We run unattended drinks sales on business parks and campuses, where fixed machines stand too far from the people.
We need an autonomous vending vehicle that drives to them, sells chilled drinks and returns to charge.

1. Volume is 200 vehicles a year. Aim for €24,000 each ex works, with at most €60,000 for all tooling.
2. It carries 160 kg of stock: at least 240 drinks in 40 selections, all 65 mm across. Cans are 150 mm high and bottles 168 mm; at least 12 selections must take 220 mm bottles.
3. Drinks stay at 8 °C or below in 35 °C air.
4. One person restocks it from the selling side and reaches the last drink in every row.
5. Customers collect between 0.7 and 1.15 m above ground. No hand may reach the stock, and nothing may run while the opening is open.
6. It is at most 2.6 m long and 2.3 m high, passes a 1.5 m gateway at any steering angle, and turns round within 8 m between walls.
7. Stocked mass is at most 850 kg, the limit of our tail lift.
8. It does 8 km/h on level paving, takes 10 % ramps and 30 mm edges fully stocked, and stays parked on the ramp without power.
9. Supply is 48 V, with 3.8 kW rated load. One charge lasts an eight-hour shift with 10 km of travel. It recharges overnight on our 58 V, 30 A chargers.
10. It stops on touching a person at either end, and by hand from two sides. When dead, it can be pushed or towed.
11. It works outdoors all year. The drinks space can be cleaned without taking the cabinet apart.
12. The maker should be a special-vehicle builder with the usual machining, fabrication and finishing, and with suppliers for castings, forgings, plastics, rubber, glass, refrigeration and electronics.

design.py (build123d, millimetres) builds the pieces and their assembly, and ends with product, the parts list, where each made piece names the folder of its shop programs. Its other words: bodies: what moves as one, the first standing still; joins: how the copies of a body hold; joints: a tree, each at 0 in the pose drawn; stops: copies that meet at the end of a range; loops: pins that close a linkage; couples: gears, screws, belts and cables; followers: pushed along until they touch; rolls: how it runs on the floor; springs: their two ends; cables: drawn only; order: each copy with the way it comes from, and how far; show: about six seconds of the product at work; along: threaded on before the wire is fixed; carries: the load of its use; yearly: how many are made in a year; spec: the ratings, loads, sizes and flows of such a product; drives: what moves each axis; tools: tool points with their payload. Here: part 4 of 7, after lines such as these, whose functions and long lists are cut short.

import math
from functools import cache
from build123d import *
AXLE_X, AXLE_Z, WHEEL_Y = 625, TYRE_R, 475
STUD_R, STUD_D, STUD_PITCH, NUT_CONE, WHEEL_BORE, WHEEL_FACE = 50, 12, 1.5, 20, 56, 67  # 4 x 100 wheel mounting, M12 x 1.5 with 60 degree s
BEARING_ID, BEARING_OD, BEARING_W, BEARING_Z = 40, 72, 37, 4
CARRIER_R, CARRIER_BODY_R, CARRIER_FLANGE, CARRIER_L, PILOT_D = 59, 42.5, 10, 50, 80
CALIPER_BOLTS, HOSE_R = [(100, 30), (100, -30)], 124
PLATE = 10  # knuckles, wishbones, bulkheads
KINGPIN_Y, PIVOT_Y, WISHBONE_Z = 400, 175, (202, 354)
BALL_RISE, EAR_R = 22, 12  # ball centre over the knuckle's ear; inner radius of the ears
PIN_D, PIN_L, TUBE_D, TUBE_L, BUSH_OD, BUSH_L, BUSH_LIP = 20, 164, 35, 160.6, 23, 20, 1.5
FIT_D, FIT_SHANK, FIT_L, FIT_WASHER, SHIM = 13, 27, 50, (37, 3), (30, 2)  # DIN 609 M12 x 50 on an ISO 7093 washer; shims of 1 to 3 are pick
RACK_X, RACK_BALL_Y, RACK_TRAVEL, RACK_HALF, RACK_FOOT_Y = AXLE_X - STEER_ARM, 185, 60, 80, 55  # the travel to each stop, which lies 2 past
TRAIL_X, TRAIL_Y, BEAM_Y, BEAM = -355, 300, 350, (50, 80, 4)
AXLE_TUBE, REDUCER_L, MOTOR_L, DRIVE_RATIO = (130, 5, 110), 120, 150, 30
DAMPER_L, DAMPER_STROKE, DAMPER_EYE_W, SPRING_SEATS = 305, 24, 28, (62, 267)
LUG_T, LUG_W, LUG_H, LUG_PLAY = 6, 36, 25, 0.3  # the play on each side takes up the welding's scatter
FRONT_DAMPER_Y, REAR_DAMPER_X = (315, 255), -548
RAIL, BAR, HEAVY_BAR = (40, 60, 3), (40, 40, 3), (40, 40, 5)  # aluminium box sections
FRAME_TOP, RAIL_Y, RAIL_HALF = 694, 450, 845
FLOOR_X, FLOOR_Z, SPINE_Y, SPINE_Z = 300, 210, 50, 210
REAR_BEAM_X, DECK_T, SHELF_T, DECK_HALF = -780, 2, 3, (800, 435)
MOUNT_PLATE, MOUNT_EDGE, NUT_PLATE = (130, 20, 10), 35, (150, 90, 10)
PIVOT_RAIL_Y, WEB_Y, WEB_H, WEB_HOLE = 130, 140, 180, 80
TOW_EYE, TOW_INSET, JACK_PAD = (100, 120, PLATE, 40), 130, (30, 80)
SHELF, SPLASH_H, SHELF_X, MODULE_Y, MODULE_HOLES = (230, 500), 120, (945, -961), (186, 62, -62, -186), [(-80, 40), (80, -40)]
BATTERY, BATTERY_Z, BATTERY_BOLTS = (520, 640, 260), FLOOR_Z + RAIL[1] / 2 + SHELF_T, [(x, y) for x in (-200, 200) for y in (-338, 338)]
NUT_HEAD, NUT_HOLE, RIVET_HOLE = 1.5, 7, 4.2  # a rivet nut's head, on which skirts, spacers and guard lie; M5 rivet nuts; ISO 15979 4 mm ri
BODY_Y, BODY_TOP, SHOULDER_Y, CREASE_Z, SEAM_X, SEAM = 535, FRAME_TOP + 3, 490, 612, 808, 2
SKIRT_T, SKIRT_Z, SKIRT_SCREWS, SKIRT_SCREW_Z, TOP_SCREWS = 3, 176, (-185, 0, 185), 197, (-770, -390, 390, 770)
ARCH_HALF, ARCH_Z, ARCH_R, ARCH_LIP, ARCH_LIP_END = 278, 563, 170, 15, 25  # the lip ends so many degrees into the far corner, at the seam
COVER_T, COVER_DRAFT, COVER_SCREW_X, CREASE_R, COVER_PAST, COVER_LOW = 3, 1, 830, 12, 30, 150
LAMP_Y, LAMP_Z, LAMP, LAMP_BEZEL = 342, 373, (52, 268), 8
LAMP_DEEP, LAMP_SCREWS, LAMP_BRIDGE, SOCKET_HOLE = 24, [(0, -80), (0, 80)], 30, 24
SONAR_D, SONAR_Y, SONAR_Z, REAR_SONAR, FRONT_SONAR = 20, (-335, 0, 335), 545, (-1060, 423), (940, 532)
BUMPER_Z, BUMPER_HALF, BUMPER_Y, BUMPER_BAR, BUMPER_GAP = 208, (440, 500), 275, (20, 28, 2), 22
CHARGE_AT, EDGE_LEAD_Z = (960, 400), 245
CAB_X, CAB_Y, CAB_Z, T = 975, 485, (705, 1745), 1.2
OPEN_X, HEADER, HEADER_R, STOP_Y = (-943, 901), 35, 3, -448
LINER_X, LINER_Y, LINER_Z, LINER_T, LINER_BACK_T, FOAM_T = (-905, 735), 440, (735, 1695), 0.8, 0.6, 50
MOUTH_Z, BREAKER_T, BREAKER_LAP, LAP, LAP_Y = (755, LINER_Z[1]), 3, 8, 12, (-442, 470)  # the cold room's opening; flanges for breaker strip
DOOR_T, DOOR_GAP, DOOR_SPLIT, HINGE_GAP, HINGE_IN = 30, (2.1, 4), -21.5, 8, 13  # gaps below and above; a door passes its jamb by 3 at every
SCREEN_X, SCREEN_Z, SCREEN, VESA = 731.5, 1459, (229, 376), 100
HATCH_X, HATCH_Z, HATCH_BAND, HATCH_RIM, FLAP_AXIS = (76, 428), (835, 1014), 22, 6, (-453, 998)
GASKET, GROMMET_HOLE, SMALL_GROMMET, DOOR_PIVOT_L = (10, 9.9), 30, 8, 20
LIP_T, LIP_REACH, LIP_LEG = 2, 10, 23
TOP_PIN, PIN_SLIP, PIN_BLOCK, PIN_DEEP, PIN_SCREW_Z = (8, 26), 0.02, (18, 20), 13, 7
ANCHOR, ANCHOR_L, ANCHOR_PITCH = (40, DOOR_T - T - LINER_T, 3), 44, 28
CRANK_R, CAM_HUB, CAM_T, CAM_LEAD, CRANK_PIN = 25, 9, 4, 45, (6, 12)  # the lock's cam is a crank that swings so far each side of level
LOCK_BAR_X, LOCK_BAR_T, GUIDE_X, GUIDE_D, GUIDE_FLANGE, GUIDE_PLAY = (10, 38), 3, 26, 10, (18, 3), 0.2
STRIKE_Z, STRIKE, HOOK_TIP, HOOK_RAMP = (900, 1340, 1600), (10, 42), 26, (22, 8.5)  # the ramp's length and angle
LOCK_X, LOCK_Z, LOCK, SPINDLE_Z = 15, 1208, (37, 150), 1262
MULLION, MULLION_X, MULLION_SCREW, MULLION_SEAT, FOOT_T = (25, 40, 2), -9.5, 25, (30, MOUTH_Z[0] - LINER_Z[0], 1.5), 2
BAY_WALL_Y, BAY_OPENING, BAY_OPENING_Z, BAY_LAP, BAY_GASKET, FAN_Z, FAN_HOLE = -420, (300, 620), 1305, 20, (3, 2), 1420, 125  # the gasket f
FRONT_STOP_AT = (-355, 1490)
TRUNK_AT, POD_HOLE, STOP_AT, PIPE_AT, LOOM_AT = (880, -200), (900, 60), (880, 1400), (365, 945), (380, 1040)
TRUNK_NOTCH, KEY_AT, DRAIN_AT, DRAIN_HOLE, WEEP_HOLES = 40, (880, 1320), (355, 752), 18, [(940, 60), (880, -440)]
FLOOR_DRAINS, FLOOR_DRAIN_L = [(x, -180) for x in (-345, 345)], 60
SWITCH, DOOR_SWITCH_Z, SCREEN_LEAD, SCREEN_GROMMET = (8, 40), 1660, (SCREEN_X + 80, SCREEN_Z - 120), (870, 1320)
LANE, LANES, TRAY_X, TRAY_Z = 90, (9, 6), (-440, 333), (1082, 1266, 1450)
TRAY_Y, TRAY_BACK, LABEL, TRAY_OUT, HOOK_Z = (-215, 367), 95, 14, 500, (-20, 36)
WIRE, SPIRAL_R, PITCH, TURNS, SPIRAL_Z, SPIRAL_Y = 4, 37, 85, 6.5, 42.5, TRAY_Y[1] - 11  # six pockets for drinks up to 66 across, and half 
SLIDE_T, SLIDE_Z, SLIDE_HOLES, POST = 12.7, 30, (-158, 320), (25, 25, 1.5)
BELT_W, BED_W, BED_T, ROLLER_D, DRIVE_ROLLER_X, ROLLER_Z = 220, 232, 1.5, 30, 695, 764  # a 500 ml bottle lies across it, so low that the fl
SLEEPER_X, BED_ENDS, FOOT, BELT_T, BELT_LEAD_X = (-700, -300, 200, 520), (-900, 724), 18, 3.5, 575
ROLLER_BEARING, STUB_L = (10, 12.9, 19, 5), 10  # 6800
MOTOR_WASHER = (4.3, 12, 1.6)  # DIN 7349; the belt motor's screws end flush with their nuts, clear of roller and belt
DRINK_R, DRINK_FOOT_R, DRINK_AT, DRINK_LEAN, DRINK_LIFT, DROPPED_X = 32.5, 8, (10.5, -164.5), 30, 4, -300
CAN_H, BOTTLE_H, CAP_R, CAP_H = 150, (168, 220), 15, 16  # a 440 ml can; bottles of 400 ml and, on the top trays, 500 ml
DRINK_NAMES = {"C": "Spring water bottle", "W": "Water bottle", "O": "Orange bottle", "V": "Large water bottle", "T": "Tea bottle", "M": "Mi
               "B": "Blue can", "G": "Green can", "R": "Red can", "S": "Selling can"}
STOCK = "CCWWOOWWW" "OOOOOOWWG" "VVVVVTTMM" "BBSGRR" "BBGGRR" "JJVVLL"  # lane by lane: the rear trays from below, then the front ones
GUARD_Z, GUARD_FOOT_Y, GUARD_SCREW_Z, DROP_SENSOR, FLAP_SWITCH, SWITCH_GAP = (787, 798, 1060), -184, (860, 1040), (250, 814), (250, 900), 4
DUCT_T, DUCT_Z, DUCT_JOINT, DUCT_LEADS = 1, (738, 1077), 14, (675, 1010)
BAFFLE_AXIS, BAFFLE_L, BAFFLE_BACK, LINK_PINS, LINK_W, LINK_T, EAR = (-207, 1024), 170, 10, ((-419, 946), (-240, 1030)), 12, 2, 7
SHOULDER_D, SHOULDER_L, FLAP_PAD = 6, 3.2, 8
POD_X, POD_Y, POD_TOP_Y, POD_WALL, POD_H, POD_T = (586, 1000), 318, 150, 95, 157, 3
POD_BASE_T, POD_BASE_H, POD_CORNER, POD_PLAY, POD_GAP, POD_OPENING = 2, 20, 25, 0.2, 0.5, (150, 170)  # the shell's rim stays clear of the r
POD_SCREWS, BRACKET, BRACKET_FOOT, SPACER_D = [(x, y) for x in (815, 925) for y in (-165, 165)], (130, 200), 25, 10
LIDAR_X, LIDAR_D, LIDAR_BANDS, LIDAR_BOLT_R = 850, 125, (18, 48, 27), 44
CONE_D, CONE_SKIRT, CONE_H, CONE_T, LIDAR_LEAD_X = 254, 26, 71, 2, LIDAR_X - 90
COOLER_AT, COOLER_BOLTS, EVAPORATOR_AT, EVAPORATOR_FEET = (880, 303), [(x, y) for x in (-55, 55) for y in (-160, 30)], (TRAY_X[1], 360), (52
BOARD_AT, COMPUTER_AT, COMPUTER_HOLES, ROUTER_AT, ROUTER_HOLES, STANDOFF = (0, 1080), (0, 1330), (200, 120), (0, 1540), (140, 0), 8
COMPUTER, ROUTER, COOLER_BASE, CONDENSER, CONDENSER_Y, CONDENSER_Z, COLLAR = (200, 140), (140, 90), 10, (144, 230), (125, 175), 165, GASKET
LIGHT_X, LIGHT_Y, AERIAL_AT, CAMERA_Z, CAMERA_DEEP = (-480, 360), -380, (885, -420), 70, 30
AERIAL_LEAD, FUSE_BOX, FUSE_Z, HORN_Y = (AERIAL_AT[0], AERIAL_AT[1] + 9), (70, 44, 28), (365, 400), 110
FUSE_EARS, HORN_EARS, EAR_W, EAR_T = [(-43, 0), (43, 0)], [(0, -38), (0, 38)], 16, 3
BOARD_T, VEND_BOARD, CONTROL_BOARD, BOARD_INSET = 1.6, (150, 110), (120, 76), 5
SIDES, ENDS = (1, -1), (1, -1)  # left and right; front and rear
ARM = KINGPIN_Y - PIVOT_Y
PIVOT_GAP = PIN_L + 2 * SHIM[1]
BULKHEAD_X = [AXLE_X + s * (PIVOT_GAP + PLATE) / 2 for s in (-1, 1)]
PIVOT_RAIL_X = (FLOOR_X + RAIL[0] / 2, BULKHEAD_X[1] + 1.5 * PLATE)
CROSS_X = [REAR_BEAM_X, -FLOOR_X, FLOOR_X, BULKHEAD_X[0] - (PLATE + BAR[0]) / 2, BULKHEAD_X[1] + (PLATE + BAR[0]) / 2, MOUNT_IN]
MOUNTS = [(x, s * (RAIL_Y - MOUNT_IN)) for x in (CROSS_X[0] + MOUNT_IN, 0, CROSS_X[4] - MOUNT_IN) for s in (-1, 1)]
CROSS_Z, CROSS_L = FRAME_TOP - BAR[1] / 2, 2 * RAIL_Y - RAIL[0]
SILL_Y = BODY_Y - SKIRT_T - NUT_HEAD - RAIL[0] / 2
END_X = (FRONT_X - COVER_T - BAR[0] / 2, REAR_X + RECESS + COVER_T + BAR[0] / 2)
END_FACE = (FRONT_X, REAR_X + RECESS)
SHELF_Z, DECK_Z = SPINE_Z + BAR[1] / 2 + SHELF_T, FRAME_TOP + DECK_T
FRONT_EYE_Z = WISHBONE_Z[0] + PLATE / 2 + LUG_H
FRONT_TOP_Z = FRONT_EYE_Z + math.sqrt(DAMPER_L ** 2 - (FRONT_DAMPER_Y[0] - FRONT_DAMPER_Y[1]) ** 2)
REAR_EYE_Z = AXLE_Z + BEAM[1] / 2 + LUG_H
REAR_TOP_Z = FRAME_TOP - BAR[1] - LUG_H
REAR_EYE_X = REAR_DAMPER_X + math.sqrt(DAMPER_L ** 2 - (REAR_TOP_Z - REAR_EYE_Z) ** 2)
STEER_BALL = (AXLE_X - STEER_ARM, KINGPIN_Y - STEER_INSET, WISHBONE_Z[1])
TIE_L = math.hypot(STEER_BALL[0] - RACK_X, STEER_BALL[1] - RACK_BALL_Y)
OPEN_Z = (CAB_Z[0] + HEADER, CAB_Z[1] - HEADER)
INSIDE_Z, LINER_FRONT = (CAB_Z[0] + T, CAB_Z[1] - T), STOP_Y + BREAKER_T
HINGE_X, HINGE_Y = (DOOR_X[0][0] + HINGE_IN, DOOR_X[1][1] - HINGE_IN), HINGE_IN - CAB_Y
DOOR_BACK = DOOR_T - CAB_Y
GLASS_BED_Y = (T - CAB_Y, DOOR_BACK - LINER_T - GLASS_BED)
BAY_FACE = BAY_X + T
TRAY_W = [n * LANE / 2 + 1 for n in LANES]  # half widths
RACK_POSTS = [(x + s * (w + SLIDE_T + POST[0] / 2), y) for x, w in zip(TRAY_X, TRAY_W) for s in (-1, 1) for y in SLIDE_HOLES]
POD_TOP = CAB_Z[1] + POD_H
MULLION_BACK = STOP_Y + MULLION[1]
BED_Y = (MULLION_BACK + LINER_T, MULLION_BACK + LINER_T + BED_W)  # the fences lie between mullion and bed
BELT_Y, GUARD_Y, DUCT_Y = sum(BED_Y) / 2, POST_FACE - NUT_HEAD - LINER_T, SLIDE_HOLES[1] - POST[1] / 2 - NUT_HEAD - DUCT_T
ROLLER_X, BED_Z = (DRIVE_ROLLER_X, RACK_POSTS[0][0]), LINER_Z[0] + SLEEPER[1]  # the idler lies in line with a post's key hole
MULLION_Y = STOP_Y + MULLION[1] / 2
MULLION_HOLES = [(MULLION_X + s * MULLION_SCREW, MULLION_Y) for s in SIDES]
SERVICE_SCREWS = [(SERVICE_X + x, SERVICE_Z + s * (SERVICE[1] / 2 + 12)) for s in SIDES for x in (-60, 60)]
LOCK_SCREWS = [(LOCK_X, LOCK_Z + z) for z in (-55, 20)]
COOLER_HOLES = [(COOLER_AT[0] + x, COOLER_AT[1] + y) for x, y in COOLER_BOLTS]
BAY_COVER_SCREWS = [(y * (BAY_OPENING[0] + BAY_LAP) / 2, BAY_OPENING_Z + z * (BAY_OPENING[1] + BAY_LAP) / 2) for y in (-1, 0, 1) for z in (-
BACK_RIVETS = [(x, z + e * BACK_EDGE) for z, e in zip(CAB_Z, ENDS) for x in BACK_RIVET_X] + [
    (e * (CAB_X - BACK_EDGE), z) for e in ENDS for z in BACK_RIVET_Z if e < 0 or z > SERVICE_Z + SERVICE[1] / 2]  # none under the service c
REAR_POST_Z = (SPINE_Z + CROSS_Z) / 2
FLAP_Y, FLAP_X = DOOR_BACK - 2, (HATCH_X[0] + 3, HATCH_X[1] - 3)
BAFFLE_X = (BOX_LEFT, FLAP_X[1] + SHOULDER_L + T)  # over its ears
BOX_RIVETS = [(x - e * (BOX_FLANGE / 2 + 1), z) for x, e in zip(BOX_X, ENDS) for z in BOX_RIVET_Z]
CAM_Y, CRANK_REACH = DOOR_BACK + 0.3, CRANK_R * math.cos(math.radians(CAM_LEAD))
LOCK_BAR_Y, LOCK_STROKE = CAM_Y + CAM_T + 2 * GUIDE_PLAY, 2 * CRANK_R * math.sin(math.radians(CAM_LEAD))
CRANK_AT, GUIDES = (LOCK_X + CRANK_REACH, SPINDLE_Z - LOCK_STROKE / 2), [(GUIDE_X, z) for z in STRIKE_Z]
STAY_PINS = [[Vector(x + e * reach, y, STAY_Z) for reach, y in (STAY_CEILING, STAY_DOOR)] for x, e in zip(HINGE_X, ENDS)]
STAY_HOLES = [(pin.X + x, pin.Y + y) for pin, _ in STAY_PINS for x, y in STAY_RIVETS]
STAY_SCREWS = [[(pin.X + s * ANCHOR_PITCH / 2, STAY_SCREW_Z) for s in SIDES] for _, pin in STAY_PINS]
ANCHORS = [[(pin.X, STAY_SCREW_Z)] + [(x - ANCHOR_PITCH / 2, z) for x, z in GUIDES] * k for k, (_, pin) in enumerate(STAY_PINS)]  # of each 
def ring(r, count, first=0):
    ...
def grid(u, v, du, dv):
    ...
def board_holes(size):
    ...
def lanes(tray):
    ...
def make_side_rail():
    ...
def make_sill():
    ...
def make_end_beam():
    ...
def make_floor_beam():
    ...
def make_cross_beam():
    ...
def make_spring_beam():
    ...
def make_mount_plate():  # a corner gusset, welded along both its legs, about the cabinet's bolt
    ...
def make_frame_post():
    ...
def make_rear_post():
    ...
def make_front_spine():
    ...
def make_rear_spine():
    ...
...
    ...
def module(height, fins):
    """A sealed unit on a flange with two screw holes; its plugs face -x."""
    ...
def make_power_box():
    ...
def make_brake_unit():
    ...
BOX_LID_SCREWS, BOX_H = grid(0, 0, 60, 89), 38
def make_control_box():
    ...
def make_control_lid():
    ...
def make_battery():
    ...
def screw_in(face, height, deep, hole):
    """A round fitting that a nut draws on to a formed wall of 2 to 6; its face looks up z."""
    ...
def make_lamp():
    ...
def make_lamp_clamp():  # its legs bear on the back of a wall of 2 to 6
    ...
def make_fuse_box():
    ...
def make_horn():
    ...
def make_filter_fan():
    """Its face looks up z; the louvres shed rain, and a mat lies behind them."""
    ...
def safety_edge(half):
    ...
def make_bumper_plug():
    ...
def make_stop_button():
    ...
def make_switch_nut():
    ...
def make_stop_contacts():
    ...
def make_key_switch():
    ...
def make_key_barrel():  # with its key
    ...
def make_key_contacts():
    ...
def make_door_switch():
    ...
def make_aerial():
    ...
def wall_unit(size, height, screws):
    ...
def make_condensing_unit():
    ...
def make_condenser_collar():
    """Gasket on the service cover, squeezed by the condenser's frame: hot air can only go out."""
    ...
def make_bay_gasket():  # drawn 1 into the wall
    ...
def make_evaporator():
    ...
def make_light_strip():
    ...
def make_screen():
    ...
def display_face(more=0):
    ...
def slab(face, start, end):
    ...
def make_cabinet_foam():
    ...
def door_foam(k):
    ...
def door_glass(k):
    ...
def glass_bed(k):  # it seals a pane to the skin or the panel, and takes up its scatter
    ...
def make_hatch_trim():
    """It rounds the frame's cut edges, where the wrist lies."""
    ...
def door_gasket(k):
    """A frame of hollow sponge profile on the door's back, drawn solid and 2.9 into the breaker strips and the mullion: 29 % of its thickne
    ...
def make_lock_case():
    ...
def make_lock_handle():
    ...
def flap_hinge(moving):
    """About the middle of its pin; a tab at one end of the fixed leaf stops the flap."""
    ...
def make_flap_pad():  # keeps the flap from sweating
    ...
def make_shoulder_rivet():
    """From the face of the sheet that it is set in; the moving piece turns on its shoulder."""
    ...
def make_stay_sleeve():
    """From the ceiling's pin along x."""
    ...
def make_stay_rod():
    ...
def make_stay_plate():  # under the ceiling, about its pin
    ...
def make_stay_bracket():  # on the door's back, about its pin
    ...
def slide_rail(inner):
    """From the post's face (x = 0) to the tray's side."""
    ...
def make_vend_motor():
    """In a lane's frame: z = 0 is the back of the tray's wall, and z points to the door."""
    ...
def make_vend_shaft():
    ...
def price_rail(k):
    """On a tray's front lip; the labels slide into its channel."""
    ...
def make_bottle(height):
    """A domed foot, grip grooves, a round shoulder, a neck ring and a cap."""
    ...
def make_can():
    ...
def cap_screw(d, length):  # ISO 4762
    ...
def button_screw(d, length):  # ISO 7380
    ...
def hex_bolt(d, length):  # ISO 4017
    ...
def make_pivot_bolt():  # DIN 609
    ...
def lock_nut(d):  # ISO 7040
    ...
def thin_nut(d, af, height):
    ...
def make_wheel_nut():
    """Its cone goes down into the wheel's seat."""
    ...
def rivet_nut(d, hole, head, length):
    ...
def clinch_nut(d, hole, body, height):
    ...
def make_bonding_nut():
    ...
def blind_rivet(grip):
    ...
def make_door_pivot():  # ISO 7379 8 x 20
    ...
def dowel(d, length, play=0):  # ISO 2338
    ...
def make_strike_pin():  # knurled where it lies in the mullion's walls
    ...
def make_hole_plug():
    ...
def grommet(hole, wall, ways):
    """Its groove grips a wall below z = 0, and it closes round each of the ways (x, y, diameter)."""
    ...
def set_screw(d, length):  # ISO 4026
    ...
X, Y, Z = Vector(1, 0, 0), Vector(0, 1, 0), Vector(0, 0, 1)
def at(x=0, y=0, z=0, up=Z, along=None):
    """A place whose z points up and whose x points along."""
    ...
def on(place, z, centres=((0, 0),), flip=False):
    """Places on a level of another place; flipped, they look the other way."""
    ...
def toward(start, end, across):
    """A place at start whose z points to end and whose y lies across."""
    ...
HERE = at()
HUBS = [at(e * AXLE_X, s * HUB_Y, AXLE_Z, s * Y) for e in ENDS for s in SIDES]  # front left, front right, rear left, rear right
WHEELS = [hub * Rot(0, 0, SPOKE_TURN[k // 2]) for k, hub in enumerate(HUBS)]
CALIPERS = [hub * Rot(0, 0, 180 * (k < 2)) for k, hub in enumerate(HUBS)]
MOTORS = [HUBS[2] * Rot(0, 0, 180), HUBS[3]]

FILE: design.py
PIVOTS = [at(AXLE_X, s * PIVOT_Y, z, X) for z in WISHBONE_Z for s in SIDES] + [at(TRAIL_X, s * TRAIL_Y, AXLE_Z, Y) for s in SIDES]
PIN_ENDS = [p * at(0, 0, e * PIN_L / 2, e * Z) for p in PIVOTS for e in ENDS]
BALLS = [at(AXLE_X, s * KINGPIN_Y, z, along=s * X) for z in WISHBONE_Z for s in SIDES]
TIE_ENDS = [at(STEER_BALL[0], s * STEER_BALL[1], STEER_BALL[2], along=s * X) for s in SIDES]
TIE_RODS = [at(RACK_X, s * RACK_BALL_Y, WISHBONE_Z[1], s * Y) for s in SIDES]
RACK = at(RACK_X, 0, WISHBONE_Z[1])
LOW_EYES = [at(AXLE_X, s * FRONT_DAMPER_Y[0], FRONT_EYE_Z, X) for s in SIDES] + [at(REAR_EYE_X, s * BEAM_Y, REAR_EYE_Z, -s * Y, s * X) for s in SIDES]
TOP_EYES = [at(AXLE_X, s * FRONT_DAMPER_Y[1], FRONT_TOP_Z, X, -Y) for s in SIDES] + [at(REAR_DAMPER_X, s * BEAM_Y, REAR_TOP_Z, -s * Y, -s * X) for s in SIDES]
DAMPERS = [toward(low.position, top.position, low.z_axis.direction) for low, top in zip(LOW_EYES, TOP_EYES)]
LUG_FACE = DAMPER_EYE_W / 2 + LUG_PLAY + LUG_T
MODULES = [at(x, y, SHELF_Z, along=e * X) for e, x in zip(ENDS, SHELF_X) for y in MODULE_Y]
BRAKE_UNIT, STEERING_DRIVER, CONVERTER_12, CONTROL_BOX, LEFT_DRIVER, POWER_BOX, CONVERTER_24, RIGHT_DRIVER = MODULES
SILL_FIXINGS = [at(x, s * (SILL_Y + RAIL[0] / 2), SKIRT_SCREW_Z, s * Y) for s in SIDES for x in SKIRT_SCREWS]
SKIRT_FIXINGS = [at(x, s * RAIL_Y, BODY_TOP) for s in SIDES for x in TOP_SCREWS]
COVER_FIXINGS = [at(e * COVER_SCREW_X, s * RAIL_Y, BODY_TOP - fallen(COVER_SCREW_X)) * Rot(0, e * COVER_DRAFT, 0) for e in ENDS for s in SIDES]
BUMPER_FIXINGS = [at(x, s * BUMPER_Y, BUMPER_Z, e * X) for e, x in zip(ENDS, END_FACE) for s in SIDES]
BUMPERS = [at(x + e * (BUMPER_GAP + BUMPER_BAR[0] / 2), 0, BUMPER_Z, along=-e * Y) for e, x in zip(ENDS, END_FACE)]


def on_cover_side(x, z, s):
    return at(x, s * (BODY_Y - drafted(x)), z, (s * Y).rotate(Axis.Z, -s * math.copysign(COVER_DRAFT, x)), Z)


SONARS = [p for e, x, corner in zip(ENDS, END_FACE, (FRONT_SONAR, REAR_SONAR)) for p in [at(x, y, SONAR_Z, e * X) for y in SONAR_Y] + [on_cover_side(*corner, s) for s in SIDES]]
LAMPS = [at(x, s * LAMP_Y, LAMP_Z, e * X) for e, x in zip(ENDS, END_FACE) for s in SIDES]
CHARGE_SOCKET = on_cover_side(*CHARGE_AT, 1)
FUSE_BOXES = [at(BULKHEAD_X[1] + PLATE / 2, 0, FUSE_Z[0], X), at(REAR_BEAM_X - BAR[0] / 2 - NUT_HEAD, -SPINE_Y, FUSE_Z[1], -X, Z)]  # 12 V and 24 V, reached through the wheel arches
HORN = at(BULKHEAD_X[1] + PLATE / 2, HORN_Y, FUSE_Z[0], X)
HINGES = [at(x, HINGE_Y, z, way) for x in HINGE_X for z, way in zip(OPEN_Z, (Z, -Z))]  # they look into the opening
DOOR_EDGES = [p * Pos(0, 0, gap) for p, gap in zip(HINGES, DOOR_GAP * 2)]
STAYS = [at(*ceiling, along=(door - ceiling).normalized()) for ceiling, door in STAY_PINS]
FLAP_HINGE = at(sum(HATCH_X) / 2, *FLAP_AXIS)
LINK_ENDS = [Vector(FLAP_X[1] + SHOULDER_L / 2, *pin) for pin in LINK_PINS]
SHOULDER_RIVETS = [at(FLAP_X[1], *LINK_PINS[0], X), at(BAFFLE_X[1] - T, *LINK_PINS[1], -X), at(BAFFLE_X[0], *BAFFLE_AXIS, -X), at(BAFFLE_X[1], *BAFFLE_AXIS, X)]
LOCK_CAM = at(LOCK_X, CAM_Y, SPINDLE_Z, Y) * Rot(0, 0, CAM_LEAD)
LOCK_GUIDES, STRIKES = [at(x, DOOR_BACK, z, Y) for x, z in GUIDES], [at(MULLION_X - MULLION[0] / 2, MULLION_Y, z, -X) for z in STRIKE_Z]
DOOR_SWITCH = at(MULLION_X - MULLION[0] / 2, DOOR_BACK + LIP_T + 1.5 + SWITCH[1] / 2, DOOR_SWITCH_Z, -X)  # 1.5 behind the rear door's lip
LOCK_SWITCH = at(MULLION_X + (SWITCH[1] - MULLION[0]) / 2, MULLION_BACK, STRIKE_Z[-1] - 20, Y)  # 1.5 behind the top hook, once that is down
MULLION_NUTS = [at(x, y, z, way) for z, way in zip(MOUTH_Z, (Z, -Z)) for x, y in MULLION_HOLES]
POST_NUTS = [at(x, y - POST[1] / 2, z, -Y) for row in (RACK_POSTS[::2], RACK_POSTS[1::2]) for x, y in row for z in GUARD_SCREW_Z]  # for the guard, then the duct walls
TRAYS = [(k, at(x, 0, z)) for k, x in enumerate(TRAY_X) for z in TRAY_Z]
SLIDES = [p * at(s * (TRAY_W[k] + SLIDE_T), 0, SLIDE_Z, -s * Z, -s * X) for k, p in TRAYS for s in SIDES]
VEND_MOTORS = [p * at(x, TRAY_Y[1], SPIRAL_Z, -Y) for k, p in TRAYS for x in lanes(k)]
VEND_SHAFTS = [p * Rot(0, 0, 360 * TURNS % 360) for p in VEND_MOTORS]  # at home, a spiral's tip is down
SPIRALS = [p * Pos(0, 0, TRAY_Y[1] - SPIRAL_Y) for p in VEND_SHAFTS]
ROLLERS = [at(x, BELT_Y, ROLLER_Z, -Y) for x in ROLLER_X]
STUBS = [at(x, BELT_Y - s * (BED_W / 2 - BED_T), ROLLER_Z, s * Y) for x, s in ((ROLLER_X[0], -1), (ROLLER_X[1], 1), (ROLLER_X[1], -1))]
BELT_MOTOR = at(ROLLER_X[0], BED_Y[0], ROLLER_Z, Y)
BED_FRONT, GUARD = at(0, BED_Y[0], 0, -Y), at(0, GUARD_Y, 0, -Y)  # their x and y are the vehicle's x and z
DOOR_INSIDE = at(0, DOOR_BACK, 0, -Y)  # its x and y are the vehicle's x and z
BACK = at(0, CAB_Y, 0, -Y)
BAY, FRONT = at(BAY_FACE, 0, 0, X), at(CAB_X, 0, 0, X)  # their x and y are the vehicle's y and z
FILTER_FAN = FRONT * at(0, FAN_Z, BAY_GASKET[1] + T)
BAY_FIXINGS = [(BOARD_AT[0] + y, BOARD_AT[1] + z) for y, z in board_holes(VEND_BOARD)] + grid(*COMPUTER_AT, *COMPUTER_HOLES) + grid(*ROUTER_AT, *ROUTER_HOLES)[::2]
POD, CONE, LIDAR = at(0, 0, CAB_Z[1]), at(LIDAR_X, 0, POD_TOP), at(LIDAR_X, 0, POD_TOP + CONE_H)
CAMERA, UNIT_SEAT = POD * camera_seat(), CONE * Pos(0, 0, -POD_T - POD_BASE_T)
DRINK_TILT = Rot(-DRINK_LEAN, 0, 0)
DRINK_Z = DRINK_FOOT_R * (1 - math.cos(math.radians(DRINK_LEAN))) + (DRINK_R - DRINK_FOOT_R) * math.sin(math.radians(DRINK_LEAN))
LANE_TRAYS = [(t, p * Pos(x)) for t, (k, p) in enumerate(TRAYS) for x in lanes(k)]
DRINKS = {kind: [(t, p * Pos(*DRINK_AT, DRINK_Z) * DRINK_TILT) for (t, p), stocked in zip(LANE_TRAYS, STOCK) if stocked == kind] for kind in DRINK_NAMES}
DROPPED = at(DROPPED_X, GUARD_FOOT_Y - 6, ROLLER_Z + ROLLER_D / 2 + BELT_T + DRINK_R, -Y)  # across the belt, as drinks land
COLD_WALL = [[at(BAY_FACE, y, z, X), at(LINER_X[1], y, z, -X)] for y, z in (PIPE_AT, LOOM_AT)]
GROMMETS = {"Trunk": [at(*TRUNK_AT, CAB_Z[0] + T)], "Roof": [at(*POD_HOLE, CAB_Z[1])], **dict(zip(("Pipe", "Loom"), COLD_WALL)), "Screen": [at(SCREEN_GROMMET[0], BAY_WALL_Y, SCREEN_GROMMET[1], -Y)]}
DUCT_WAYS = [(s * 6, 0, 4) for s in SIDES]
TRUNK_WAYS = [(x, y, d) for (x, y), d in zip(ring(9, 6), (6, 6, 6, 5, 5, 4))]
ROOF_WAYS, PIPE_WAYS, LOOM_WAYS = [(-8, 0, 5), (0, -8, 4), (8, 0, 4), (0, 8, 4)], [(-6, 0, 8), (6, 0, 5)], [(y, z, 4) for y, z in ring(10, 10) + [(0, 0)]]
STOP_BUTTONS, KEY_SWITCH = [at(STOP_AT[0], CAB_Y, STOP_AT[1], Y, -X), FRONT * at(*FRONT_STOP_AT)], at(KEY_AT[0], CAB_Y, KEY_AT[1], Y, -X)

if __name__ == "__main__":
    side_rail, sill, end_beam, floor_beam, cross_beam, frame_post = make_side_rail(), make_sill(), make_end_beam(), make_floor_beam(), make_cross_beam(), make_frame_post()
    rear_post, front_spine, rear_spine, tower_beam, bulkhead = make_rear_post(), make_front_spine(), make_rear_spine(), make_tower_beam(), make_bulkhead()
    pivot_plate, lug, shelf, pivot_tube, pivot_pin = make_pivot_plate(), make_lug(), make_shelf(), make_pivot_tube(), make_pivot_pin()
    lower_wishbone, upper_wishbone, arm_beam, axle_tube, axle_plate = make_lower_wishbone(), make_upper_wishbone(), make_arm_beam(), make_axle_tube(), make_axle_plate()
    carrier, hub, hub_nut, circlip, stud, disc, caliper = make_hub_carrier(), make_hub(), make_hub_nut(), make_circlip(), make_wheel_stud(), make_brake_disc(), make_caliper()
    hub_inner, hub_outer = plain_ring(BEARING_ID, 55.9, BEARING_Z, BEARING_Z + BEARING_W), plain_ring(56, BEARING_OD, BEARING_Z, BEARING_Z + BEARING_W)
    wheel, tyre, wheel_cap, wheel_nut = make_wheel(), make_tyre(), make_wheel_cap(), make_wheel_nut()
    reducer, output, sun, stator, rotor = make_reducer_housing(), make_reducer_output(), make_reducer_input(), make_drive_stator(), make_drive_rotor()
    parking_brake, encoder, damper, damper_rod, spring = make_parking_brake(), make_drive_encoder(), make_damper_body(), make_damper_rod(), make_coil_spring()
    ball_joint, ball_stud, tie_rod, tie_rod_end, bellows = make_ball_joint(), make_ball_stud(), make_tie_rod(), make_tie_rod_end(), make_bellows()
    pivot_bush, door_bush = flanged_bush(PIN_D, BUSH_OD + 0.05, BUSH_L, 30, BUSH_LIP), flanged_bush(8.03, 12.04, 10, 16, 2)
    skirt, bumper_spacer, lamp = make_side_skirt(), make_bumper_spacer(), make_lamp()
    sonar, driver, converter, pad = screw_in(24, 2.5, 22, SONAR_D), module(62, True), module(48, True), plain_ring(11, 60, DECK_Z, CAB_Z[0])
    nut_plate, pivot_block, hinge_block, door_pivot, hole_plug = make_nut_plate(), make_pivot_block(), make_hinge_block(), make_door_pivot(), make_hole_plug()
    rack_post, mullion_foot, light_strip, outer_rail, inner_rail = make_rack_post(), make_mullion_foot(), make_light_strip(), slide_rail(False), slide_rail(True)
    rear_tray, front_tray, divider, spiral, coupling = make_rear_tray(), make_front_tray(), make_divider(), make_spiral(), make_coupling()
    vend_motor, vend_shaft, stub, bottle, can = make_vend_motor(), make_vend_shaft(), make_roller_stub(), make_bottle(BOTTLE_H[0]), make_can()
    tall_bottle, rear_price_rail, front_price_rail = make_bottle(BOTTLE_H[1]), price_rail(0), price_rail(1)
    roller_inner, roller_outer, lidar_spacer = plain_ring(*ROLLER_BEARING[:2], 0, ROLLER_BEARING[3]), plain_ring(ROLLER_BEARING[1] + 0.1, ROLLER_BEARING[2], 0, ROLLER_BEARING[3]), plain_ring(5.3, SPACER_D, -POD_T, CONE_H - CONE_T)
    rivet_nut_6, rivet_nut_8, standoff = rivet_nut(6, 9, 13, 14), rivet_nut(8, 11, 15, 16), plain_ring(3, 4.2, 0, STANDOFF)
    clinch_4, clinch_5, clinch_6, jam_nut = clinch_nut(4, 5.4, 7.9, 2), clinch_nut(5, 6.4, 8.7, 2), clinch_nut(6, 8.7, 11, 4), thin_nut(12, 18, 6)
    short_rivet, long_rivet, post_foot, bonding_nut = blind_rivet(2 * T), blind_rivet(FOOT_T + LINER_T), make_post_foot(), make_bonding_nut()
    mount_plate, rear_rib, front_rib, sealing_washer = make_mount_plate(), make_rear_tray_rib(), make_front_tray_rib(), plain_ring(6.4, 12, 0, 1.6)
    pipe_grommet, loom_grommet, bed_grommet = grommet(GROMMET_HOLE, T, PIPE_WAYS), grommet(GROMMET_HOLE, T, LOOM_WAYS), grommet(SMALL_GROMMET, BED_T, [(0, 0, 5)])
    joint_clip, arch_lip, lamp_clamp, sonar_nut, fuse_box = make_joint_clip(), make_arch_lip(), make_lamp_clamp(), thin_nut(SONAR_D - 2, 24, 4), make_fuse_box()
    breaker_rail, breaker_stile, box_rivet, shoulder_rivet = make_breaker_rail(), make_breaker_stile(), blind_rivet(T + LINER_T), make_shoulder_rivet()
    stop_button, switch_nut, stop_contacts, switch = make_stop_button(), make_switch_nut(), make_stop_contacts(), make_door_switch()
    stay_plate, stay_sleeve, stay_rod, stay_bracket = make_stay_plate(), make_stay_sleeve(), make_stay_rod(), make_stay_bracket()
    pivot_rail, pivot_web, tow_eye, jack_pad, brake_lever = make_pivot_rail(), make_pivot_web(), make_tow_eye(), make_jack_pad(), make_brake_lever()
    motor_washer = plain_ring(*MOTOR_WASHER[:2], 0, MOTOR_WASHER[2])
    pivot_bolt, pivot_shim, pivot_washer = make_pivot_bolt(), plain_ring(FIT_D + 0.2, SHIM[0], 0, SHIM[1]), plain_ring(FIT_D + 0.2, FIT_WASHER[0], 0, FIT_WASHER[1])
    pin_block, top_pivot, anchor, bumper_plug, sleeper = make_pin_block(), dowel(*TOP_PIN, PIN_SLIP), make_door_anchor(), make_bumper_plug(), make_sleeper()
    lock_hook, bar_guide, bar_spacer, strike_pin = make_lock_hook(), make_bar_guide(), plain_ring(GUIDE_D + GUIDE_PLAY, GUIDE_FLANGE[0], 0, LOCK_BAR_Y - GUIDE_PLAY - DOOR_BACK), make_strike_pin()
    rivet_nut_5, floor_drain, rear_bed, front_bed = rivet_nut(5, NUT_HOLE, 10, 12), flanged_bush(14, DRAIN_HOLE - 0.4, FLOOR_DRAIN_L, 26, 1), glass_bed(0), glass_bed(1)

    assembly = Compound(children=[
        *[at(e * FLOOR_X, 0, FLOOR_Z, along=Y) * floor_beam for e in ENDS],  # Floor beam
        *[at(0, s * SILL_Y, FLOOR_Z, along=s * X) * sill for s in SIDES],  # Sill
        *[at(e * FLOOR_X, s * RAIL_Y, (FLOOR_Z + FRAME_TOP - RAIL[1] / 2) / 2, Y, Z) * frame_post for e in ENDS for s in SIDES],  # Frame post
        *[at((END_X[0] + FLOOR_X) / 2, s * SPINE_Y, SPINE_Z) * front_spine for s in SIDES],  # Front spine
        *[at((END_X[1] - FLOOR_X) / 2, s * SPINE_Y, SPINE_Z) * rear_spine for s in SIDES],  # Rear spine
        *[at(x, 0, SPINE_Z, along=-e * Y) * end_beam for e, x in zip(ENDS, END_X)],  # End beam
        *[at(REAR_BEAM_X, s * SPINE_Y, REAR_POST_Z, Y, Z) * rear_post for s in SIDES],  # Rear post
        *[at(0, s * RAIL_Y, FRAME_TOP - RAIL[1] / 2) * side_rail for s in SIDES],  # Side rail
        *[at(x, 0, CROSS_Z, along=Y) * cross_beam for x in CROSS_X],  # Cross beam
        at(REAR_DAMPER_X, 0, CROSS_Z, along=Y) * make_spring_beam(),  # Spring beam-1
        *[at(x, y, FRAME_TOP, along=way) * mount_plate for (x, y), way in zip(MOUNTS, (-X, Y, -Y, X, -Y, X))],  # Mount plate
        *[at(x) * bulkhead for x in BULKHEAD_X],  # Bulkhead
        *[at(sum(PIVOT_RAIL_X) / 2, s * PIVOT_RAIL_Y, SPINE_Z) * pivot_rail for s in SIDES],  # Pivot rail
        *[at(AXLE_X, s * (WEB_Y - LUG_T / 2), SPINE_Z + (BAR[1] + WEB_H) / 2, s * Y) * pivot_web for s in SIDES],  # Pivot web
        *[at(x - e * TOW_INSET, 0, SPINE_Z - BAR[1] / 2, -Z) * tow_eye for e, x in zip(ENDS, END_X)],  # Tow eye
        *[at(e * FLOOR_X, s * RAIL_Y, FLOOR_Z - RAIL[1] / 2) * jack_pad for e in ENDS for s in SIDES],  # Jack pad
        *[at(AXLE_X, s * FRONT_DAMPER_Y[1], FRONT_TOP_Z + LUG_H + BAR[1] / 2) * tower_beam for s in SIDES],  # Tower beam
        *[at(0, s * TRAIL_Y + e * (PIVOT_GAP + PLATE) / 2) * pivot_plate for s in SIDES for e in ENDS],  # Pivot plate
        *[p * Pos(0, 0, e * (LUG_FACE - LUG_T / 2)) * lug for p in TOP_EYES for e in ENDS],  # Tower lug
        at(0, 0, FRAME_TOP) * make_deck(),  # Deck-1
        HERE * make_battery_tray(),  # Battery tray-1
        *[at(x, 0, SHELF_Z) * shelf for x in SHELF_X],  # Shelf
        *[p * rivet_nut_6 for p in SILL_FIXINGS],  # Sill rivet nut
        *[p * rivet_nut_5 for p in on(FUSE_BOXES[1], -NUT_HEAD, FUSE_EARS)],  # Fuse box nut
        *[p * clinch_5 for m in MODULES for p in on(m, -SHELF_T, MODULE_HOLES, True)],  # Shelf nut

        *[p * pivot_tube for p in PIVOTS],  # Pivot tube
        *[p * at(0, 0, e * TUBE_L / 2, e * Z) * pivot_bush for p in PIVOTS for e in ENDS],  # Pivot bush
        *[p * pivot_pin for p in PIVOTS],  # Pivot pin
        *[p * pivot_shim for p in PIN_ENDS],  # Pivot shim
        *[p * Pos(0, 0, SHIM[1] + PLATE) * pivot_washer for p in PIN_ENDS],  # Pivot washer
        *[p * Pos(0, 0, SHIM[1] + PLATE + FIT_WASHER[1]) * pivot_bolt for p in PIN_ENDS],  # Pivot bolt
        *[p * Pos(0, -ARM) * lower_wishbone for p in BALLS[:2]],  # Lower wishbone
        *[p * Pos(0, -ARM) * upper_wishbone for p in BALLS[2:]],  # Upper wishbone
        *[p * Pos(0, 0, e * (LUG_FACE - LUG_T / 2)) * lug for p in LOW_EYES for e in ENDS],  # Damper lug
        *[p * ball_joint for p in BALLS],  # Ball joint
        *[p * ball_stud for p in BALLS],  # Ball stud
        *[p * joint_clip for p in BALLS],  # Ball joint clip
        *[p * lock_nut(12) for b in BALLS + TIE_ENDS for p in on(b, -BALL_RISE - PLATE, flip=True)],  # Ball stud nut
        at(AXLE_X, KINGPIN_Y, AXLE_Z) * make_knuckle(),  # Left knuckle-1

        at(AXLE_X, -KINGPIN_Y, AXLE_Z) * make_knuckle(-1),  # Right knuckle-1
        RACK * make_steering_housing(),  # Steering housing-1
        RACK * make_steering_rack(),  # Steering rack-1
        RACK * Pos(PINION_X) * make_steering_pinion(),  # Steering pinion-1
        RACK * make_steering_stator(),  # Steering stator-1
        RACK * make_steering_rotor(),  # Steering rotor-1
        *[RACK * at(0, s * RACK_HALF, 0, s * Y) * bellows for s in SIDES],  # Bellows
        *[at(BULKHEAD_X[0] + PLATE / 2, s * RACK_FOOT_Y, WISHBONE_Z[1], X) * hex_bolt(10, 30) for s in SIDES],  # Steering bolt
        *[p * tie_rod for p in TIE_RODS],  # Tie rod
        *[p * Pos(0, 0, TIE_L - 71) * jam_nut for p in TIE_RODS],  # Tie rod nut
        *[p * tie_rod_end for p in TIE_ENDS],  # Tie rod end
        *[p * ball_stud for p in TIE_ENDS],  # Tie rod stud
        *[at(TRAIL_X, s * BEAM_Y, AXLE_Z) * arm_beam for s in SIDES],  # Arm beam
        *[p * Pos(0, 0, -PLATE - AXLE_TUBE[2]) * axle_tube for p in HUBS[2:]],  # Axle tube
        *[p * axle_plate for p in HUBS[2:]],  # Axle plate
        *[p * reducer for p in HUBS[2:]],  # Reducer housing
        *[p * output for p in WHEELS[2:]],  # Reducer output
        *[p * sun for p in HUBS[2:]],  # Reducer input
        *[p * at(CLAMP_AT[0], 5, CLAMP_AT[1], Y) * cap_screw(4, 16) for p in HUBS[2:]],  # Clamp screw
        *[p * stator for p in MOTORS],  # Drive stator
        *[p * rotor for p in MOTORS],  # Drive rotor
        *[p * parking_brake for p in MOTORS],  # Parking brake
        *[p * brake_lever for p in MOTORS],  # Brake lever
        *[p * encoder for p in MOTORS],  # Drive encoder
        *[p * cap_screw(8, 25) for m in MOTORS for p in on(m, REDUCER_BACK - 12, ring(MOTOR_BOLT_R, 4, 45), True)],  # Motor screw
        *[p * damper for p in DAMPERS],  # Damper body
        *[p * damper_rod for p in DAMPERS],  # Damper rod
        *[p * spring for p in DAMPERS],  # Coil spring
        *[p * Pos(0, 0, LUG_FACE) * hex_bolt(10, 55) for p in LOW_EYES + TOP_EYES],  # Damper bolt
        *[p * lock_nut(10) for eye in LOW_EYES + TOP_EYES for p in on(eye, -LUG_FACE, flip=True)],  # Damper nut

        *[p * carrier for p in WHEELS],  # Hub carrier
        *[p * hub_outer for p in WHEELS],  # Hub bearing outer ring
        *[p * hub_inner for p in WHEELS],  # Hub bearing inner ring
        *[p * circlip for p in WHEELS],  # Circlip
        *[p * hub for p in WHEELS],  # Hub
        *[p * hub_nut for p in WHEELS],  # Hub nut
        *[p * stud for w in WHEELS for p in on(w, 0, ring(STUD_R, 4))],  # Wheel stud
        *[p * cap_screw(8, 20) for w in WHEELS[:2] for p in on(w, CARRIER_FLANGE, ring(STUD_R, 4, 45))],  # Front carrier screw
        *[p * cap_screw(8, 35) for w in WHEELS[2:] for p in on(w, CARRIER_FLANGE, ring(STUD_R, 4, 45))],  # Rear carrier screw
        *[p * disc for p in WHEELS],  # Brake disc
        *[p * caliper for p in CALIPERS],  # Caliper
        *[p * hex_bolt(8, 25) for c in CALIPERS for p in on(c, -PLATE, CALIPER_BOLTS, True)],  # Caliper bolt
        *[p * wheel for p in WHEELS],  # Wheel
        *[p * tyre for p in WHEELS],  # Tyre
        *[p * wheel_cap for p in WHEELS],  # Wheel cap
        *[p * wheel_nut for w in WHEELS for p in on(w, NUT_SEAT, ring(STUD_R, 4))],  # Wheel nut

        at(0, 0, BATTERY_Z) * make_battery(),  # Battery-1
        *[p * hex_bolt(8, 20) for p in on(HERE, BATTERY_Z - SHELF_T, BATTERY_BOLTS, True)],  # Battery bolt
        *[p * lock_nut(8) for p in on(HERE, BATTERY_Z + 4, BATTERY_BOLTS)],  # Battery nut
        *[p * driver for p in (LEFT_DRIVER, RIGHT_DRIVER)],  # Drive controller
        STEERING_DRIVER * driver,  # Steering driver-1
        POWER_BOX * make_power_box(),  # Power box-1
        CONVERTER_24 * converter,  # Converter 24 V-1
        CONVERTER_12 * converter,  # Converter 12 V-1
        BRAKE_UNIT * make_brake_unit(),  # Brake unit-1
        CONTROL_BOX * make_control_box(),  # Control box-1
        CONTROL_BOX * Pos(0, 0, 12) * make_control_board(),  # Control board-1
        CONTROL_BOX * make_control_lid(),  # Control lid-1
        *[p * cap_screw(3, 8) for p in on(CONTROL_BOX, 12 + BOARD_T, board_holes(CONTROL_BOARD))],  # Control board screw
        *[p * button_screw(4, 12) for p in on(CONTROL_BOX, BOX_H + 3, BOX_LID_SCREWS)],  # Lid screw
        *[p * cap_screw(5, 12) for m in MODULES for p in on(m, 4, MODULE_HOLES)],  # Module screw
        *[p * fuse_box for p in FUSE_BOXES],  # Fuse box
        HORN * make_horn(),  # Horn-1
        *[p * cap_screw(5, 12) for p in on(FUSE_BOXES[0], EAR_T, FUSE_EARS) + on(HORN, EAR_T, HORN_EARS)],  # Bulkhead screw
        *[p * button_screw(5, 16) for p in on(FUSE_BOXES[1], EAR_T, FUSE_EARS)],  # Fuse box screw

        *[at(along=s * X) * skirt for s in SIDES],  # Side skirt
        *[at(e * AXLE_X, s * (BODY_Y - SKIRT_T - ARCH_LIP / 2), 0, -e * Y, e * X) * arch_lip for s in SIDES for e in ENDS],  # Arch lip
        HERE * make_front_cover(),  # Front cover-1
        HERE * make_rear_cover(),  # Rear cover-1
        *[p * clinch_6 for p in SKIRT_FIXINGS],  # Skirt nut
        *[p * bonding_nut for p in COVER_FIXINGS],  # Cover nut
        *[p * Pos(0, 0, NUT_HEAD + SKIRT_T) * button_screw(6, 20) for p in SILL_FIXINGS],  # Sill screw
        *[p * at(0, 0, FRAME_TOP - RAIL[2] - p.position.Z, -Z) * cap_screw(6, 12) for p in SKIRT_FIXINGS],  # Skirt screw
        *[p * at(0, 0, FRAME_TOP - RAIL[2] - p.position.Z - 0.08, -Z) * cap_screw(6, 12) for p in COVER_FIXINGS],  # Cover screw
        *[p * lamp for p in LAMPS[:2]],  # Head lamp
        *[p * lamp for p in LAMPS[2:]],  # Tail lamp
        *[p * lamp_clamp for place in LAMPS for p in on(place, 0, LAMP_SCREWS)],  # Lamp clamp
        *[p * cap_screw(4, 16) for place in LAMPS for p in on(place, -LAMP_BRIDGE, LAMP_SCREWS, True)],  # Lamp screw
        *[p * sonar for p in SONARS],  # Ultrasonic sensor
        *[p * sonar_nut for place in SONARS for p in on(place, -COVER_T, flip=True)],  # Sensor nut
        CHARGE_SOCKET * screw_in(36, 8, 30, SOCKET_HOLE),  # Charge socket-1
        CHARGE_SOCKET * at(0, 0, -COVER_T, -Z) * thin_nut(SOCKET_HOLE - 2, 30, 5),  # Socket nut-1
        *[p * bumper_spacer for p in BUMPER_FIXINGS],  # Bumper spacer
        BUMPERS[0] * make_front_bumper_bar(),  # Front bumper bar-1
        BUMPERS[1] * make_rear_bumper_bar(),  # Rear bumper bar-1
        *[p * at(0, 0, BUMPER_GAP, -Z) * rivet_nut_8 for p in BUMPER_FIXINGS],  # Bumper rivet nut
        *[p * at(0, 0, -COVER_T - BAR[2], -Z) * cap_screw(8, 45) for p in BUMPER_FIXINGS],  # Bumper screw
        *[p * at(s * half, along=s * X) * bumper_plug for p, half in zip(BUMPERS, BUMPER_HALF) for s in SIDES],  # Bumper plug
        BUMPERS[0] * Pos(0, BUMPER_BAR[0] / 2) * safety_edge(BUMPER_HALF[0]),  # Front safety edge-1
        BUMPERS[1] * Pos(0, BUMPER_BAR[0] / 2) * safety_edge(BUMPER_HALF[1]),  # Rear safety edge-1

        *[at(x, y) * pad for x, y in MOUNTS],  # Cabinet pad
        *[p * hex_bolt(10, 35) for p in on(HERE, FRAME_TOP - MOUNT_PLATE[2], MOUNTS, True)],  # Cabinet bolt
        HERE * make_cabinet_floor(),  # Cabinet floor-1
        HERE * make_roof(),  # Roof-1
        HERE * make_rear_wall(),  # Rear wall-1
        HERE * make_front_wall(),  # Front wall-1
        HERE * make_back_wall(),  # Back wall-1
        *[p * short_rivet for p in on(BACK, 0, BACK_RIVETS, True)],  # Back rivet
        HERE * make_partition(),  # Partition-1
        HERE * make_bay_wall(),  # Bay wall-1
        HERE * make_liner_floor(),  # Liner floor-1
        HERE * make_liner_ceiling(),  # Liner ceiling-1
        HERE * make_liner_rear(),  # Liner rear-1
        HERE * make_liner_front(),  # Liner front-1
        HERE * make_liner_back(),  # Liner back-1
        *[at(sum(LINER_X) / 2, STOP_Y + BREAKER_T / 2, (a + b) / 2, Y) * breaker_rail for a, b in zip(INSIDE_Z, MOUTH_Z)],  # Breaker rail
        *[at(x - e * BREAKER_STILE[0] / 2, STOP_Y + BREAKER_T / 2, sum(MOUTH_Z) / 2, Y, Z) * breaker_stile for x, e in zip(LINER_X, ENDS)],  # Breaker stile
        HERE * make_cabinet_foam(),  # Cabinet foam-1
        *[p * nut_plate for p in on(HERE, CAB_Z[0] + T, MOUNTS)],  # Nut plate
        *[p * Pos(0, 0, -T - 10) * pivot_block for p in HINGES],  # Pivot block
        *[p * door_bush for p in HINGES],  # Door bush
        *[at(x, HINGE_Y, z, way) * hole_plug for x in HINGE_X for z, way in zip(CAB_Z, (-Z, Z))],  # Hole plug
        *[at(x, y, sum(LINER_Z) / 2, Y, Z) * rack_post for x, y in RACK_POSTS],  # Rack post
        at(MULLION_X, MULLION_Y, sum(MOUTH_Z) / 2, Y, Z) * make_mullion(),  # Mullion-1
        at(MULLION_X, MULLION_Y, (LINER_Z[0] + MOUTH_Z[0]) / 2) * make_mullion_seat(),  # Mullion seat-1
        *[p * post_foot for z, flip in zip(LINER_Z, (False, True)) for p in on(HERE, z, RACK_POSTS, flip)],  # Post foot
        *[p * rivet_nut_5 for p in POST_NUTS],  # Post nut
        *[p * rivet_nut_5 for p in MULLION_NUTS],  # Mullion nut
        *[at(MULLION_X, MULLION_Y, z, way) * Pos(0, 0, NUT_HEAD) * mullion_foot for z, way in zip(MOUTH_Z, (Z, -Z))],  # Mullion foot
        *[p * Pos(0, 0, NUT_HEAD + FOOT_T) * button_screw(5, 16) for p in MULLION_NUTS],  # Mullion screw
        *[p * strike_pin for p in STRIKES],  # Strike pin
        *[p * floor_drain for p in on(HERE, LINER_Z[0], FLOOR_DRAINS)],  # Floor drain
        *[at(x, LIGHT_Y, LINER_Z[1]) * light_strip for x in LIGHT_X],  # Light strip
        at(*EVAPORATOR_AT, LINER_Z[0]) * make_evaporator(),  # Evaporator-1
        *[p * long_rivet for p in on(HERE, LINER_Z[0] + 2, grid(*EVAPORATOR_AT, *EVAPORATOR_FEET))],  # Evaporator rivet
        HERE * make_rear_duct_wall(),  # Rear duct wall-1
        HERE * make_front_duct_wall(),  # Front duct wall-1
        *[p * Pos(0, 0, NUT_HEAD + DUCT_T) * button_screw(5, 16) for p in POST_NUTS[8:]],  # Duct screw
        at(DUCT_LEADS[0], DUCT_Y, DUCT_LEADS[1], -Y) * grommet(GROMMET_HOLE, DUCT_T, DUCT_WAYS),  # Duct grommet-1
        at(*COOLER_AT, CAB_Z[0] + T) * make_condensing_unit(),  # Condensing unit-1
        *[p * clinch_6 for p in on(HERE, CAB_Z[0], COOLER_HOLES, True)],  # Cooler nut
        *[p * cap_screw(6, 16) for p in on(HERE, CAB_Z[0] + T + COOLER_BASE, COOLER_HOLES)],  # Cooler screw
        HERE * make_service_cover(),  # Service cover-1
        *[p * clinch_4 for p in on(BACK, T, SERVICE_SCREWS)],  # Service nut
        *[p * button_screw(4, 8) for p in on(BACK, -T, SERVICE_SCREWS, True)],  # Service screw
        HERE * make_condenser_collar(),  # Condenser collar-1
        HERE * make_bay_cover(),  # Bay cover-1
        HERE * make_bay_gasket(),  # Bay gasket-1
        *[p * clinch_4 for p in on(FRONT, -T, BAY_COVER_SCREWS, True)],  # Bay cover nut
        *[p * button_screw(4, 8) for p in on(FRONT, BAY_GASKET[1] + T, BAY_COVER_SCREWS)],  # Bay cover screw
        FILTER_FAN * make_filter_fan(),  # Filter fan-1
        *[p * stop_button for p in STOP_BUTTONS],  # Stop button
        *[p * switch_nut for p in STOP_BUTTONS],  # Stop button nut
        *[p * stop_contacts for p in STOP_BUTTONS],  # Stop contacts
        KEY_SWITCH * make_key_switch(),  # Key switch-1
        KEY_SWITCH * make_key_barrel(),  # Key barrel-1
        KEY_SWITCH * switch_nut,  # Key switch nut-1
        KEY_SWITCH * make_key_contacts(),  # Key contacts-1
        DOOR_SWITCH * switch,  # Door switch-1
        LOCK_SWITCH * switch,  # Lock switch-1
        *[p * standoff for p in on(BAY, -T, BAY_FIXINGS)],  # Standoff
        BAY * at(*BOARD_AT, STANDOFF - T) * make_vending_board(),  # Vending board-1
        BAY * at(*COMPUTER_AT, STANDOFF - T) * wall_unit(COMPUTER, 70, grid(0, 0, *COMPUTER_HOLES)),  # Computer-1
        BAY * at(*ROUTER_AT, STANDOFF - T) * wall_unit(ROUTER, 32, grid(0, 0, *ROUTER_HOLES)[::2]),  # Router-1
        *[p * cap_screw(3, 8) for p in on(BAY, STANDOFF - T + BOARD_T, BAY_FIXINGS[:4]) + on(BAY, STANDOFF - T + 2, BAY_FIXINGS[4:])],  # Bay screw
        GROMMETS["Trunk"][0] * grommet(GROMMET_HOLE, T, TRUNK_WAYS),  # Trunk grommet-1
        GROMMETS["Roof"][0] * grommet(GROMMET_HOLE, T, ROOF_WAYS),  # Roof grommet-1
        *[p * pipe_grommet for p in GROMMETS["Pipe"]],  # Pipe grommet
        *[p * loom_grommet for p in GROMMETS["Loom"]],  # Loom grommet
        GROMMETS["Screen"][0] * grommet(SMALL_GROMMET, T, [(0, 0, 5)]),  # Screen grommet-1
        at(LINER_X[1], *DRAIN_AT, -X) * flanged_bush(10.2, DRAIN_HOLE - 0.4, 55, 26, 2),  # Drain sleeve-1
        at(*AERIAL_AT, CAB_Z[1]) * make_aerial(),  # Aerial-1

        HERE * make_rear_door(),  # Rear door-1
        HERE * make_front_door(),  # Front door-1
        HERE * make_rear_door_panel(),  # Rear door panel-1
        HERE * make_front_door_panel(),  # Front door panel-1
        HERE * door_foam(0),  # Rear door foam-1
        HERE * door_foam(1),  # Front door foam-1
        HERE * door_glass(0),  # Rear glass-1
        HERE * door_glass(1),  # Front glass-1
        *[at(0, y) * rear_bed for y in GLASS_BED_Y],  # Rear glass bed
        *[at(0, y) * front_bed for y in GLASS_BED_Y],  # Front glass bed
        *[at(x, T + ANCHOR[1] / 2 - CAB_Y, z, Y) * anchor for row in ANCHORS for x, z in row],  # Door anchor
        HERE * make_door_lip(),  # Door lip-1
        HERE * door_gasket(0),  # Rear door gasket-1
        HERE * door_gasket(1),  # Front door gasket-1
        *[p * Pos(0, 0, T) * hinge_block for p in DOOR_EDGES[::2]],  # Hinge block
        *[p * door_pivot for edge in DOOR_EDGES[::2] for p in on(edge, 0, flip=True)],  # Door pivot
        *[p * Pos(0, 0, T) * pin_block for p in DOOR_EDGES[1::2]],  # Pin block
        *[p * Pos(0, 0, T + PIN_DEEP - TOP_PIN[1]) * top_pivot for p in DOOR_EDGES[1::2]],  # Top pivot
        *[p * at(0, -(TOP_PIN[0] - PIN_SLIP) / 2 - 6, T + PIN_SCREW_Z, -Y) * set_screw(5, 6) for p in DOOR_EDGES[1::2]],  # Pivot set screw
        *[at(*ceiling) * stay_plate for ceiling, door in STAY_PINS],  # Stay plate
        *[p * stay_sleeve for p in STAYS],  # Stay sleeve
        *[p * stay_rod for p in STAYS],  # Stay rod
        *[at(*door) * stay_bracket for ceiling, door in STAY_PINS],  # Stay bracket
        *[p * button_screw(5, 8) for row in STAY_SCREWS for p in on(DOOR_INSIDE, -2, row, True)],  # Stay screw
        *[p * long_rivet for p in on(HERE, LINER_Z[1] - FOOT_T, STAY_HOLES, True)],  # Stay rivet
        HERE * make_hatch_frame(),  # Hatch frame-1
        HERE * make_hatch_trim(),  # Hatch trim-1
        HERE * make_flap(),  # Flap-1
        FLAP_HINGE * flap_hinge(0),  # Flap hinge fixed leaf-1
        FLAP_HINGE * flap_hinge(1),  # Flap hinge moving leaf-1
        HERE * make_flap_pad(),  # Flap pad-1
        HERE * make_pickup_box(),  # Pickup box-1
        *[p * box_rivet for p in on(DOOR_INSIDE, -T, BOX_RIVETS, True)],  # Box rivet
        HERE * make_baffle(),  # Baffle-1
        at(*LINK_ENDS[0], X, (LINK_ENDS[1] - LINK_ENDS[0]).normalized()) * make_baffle_link(),  # Baffle link-1
        *[p * shoulder_rivet for p in SHOULDER_RIVETS],  # Shoulder rivet
        HERE * make_screen(),  # Screen housing-1
        HERE * slab(display_face(), -CAB_Y - 3, -CAB_Y - 1),  # Screen glass-1
        HERE * make_lock_case(),  # Lock case-1
        HERE * make_lock_handle(),  # Lock handle-1
        *[p * button_screw(4, 10) for p in on(DOOR_INSIDE, 0, LOCK_SCREWS + grid(SCREEN_X, SCREEN_Z, VESA, VESA), True)],  # Door screw
        LOCK_CAM * make_lock_cam(),  # Lock cam-1
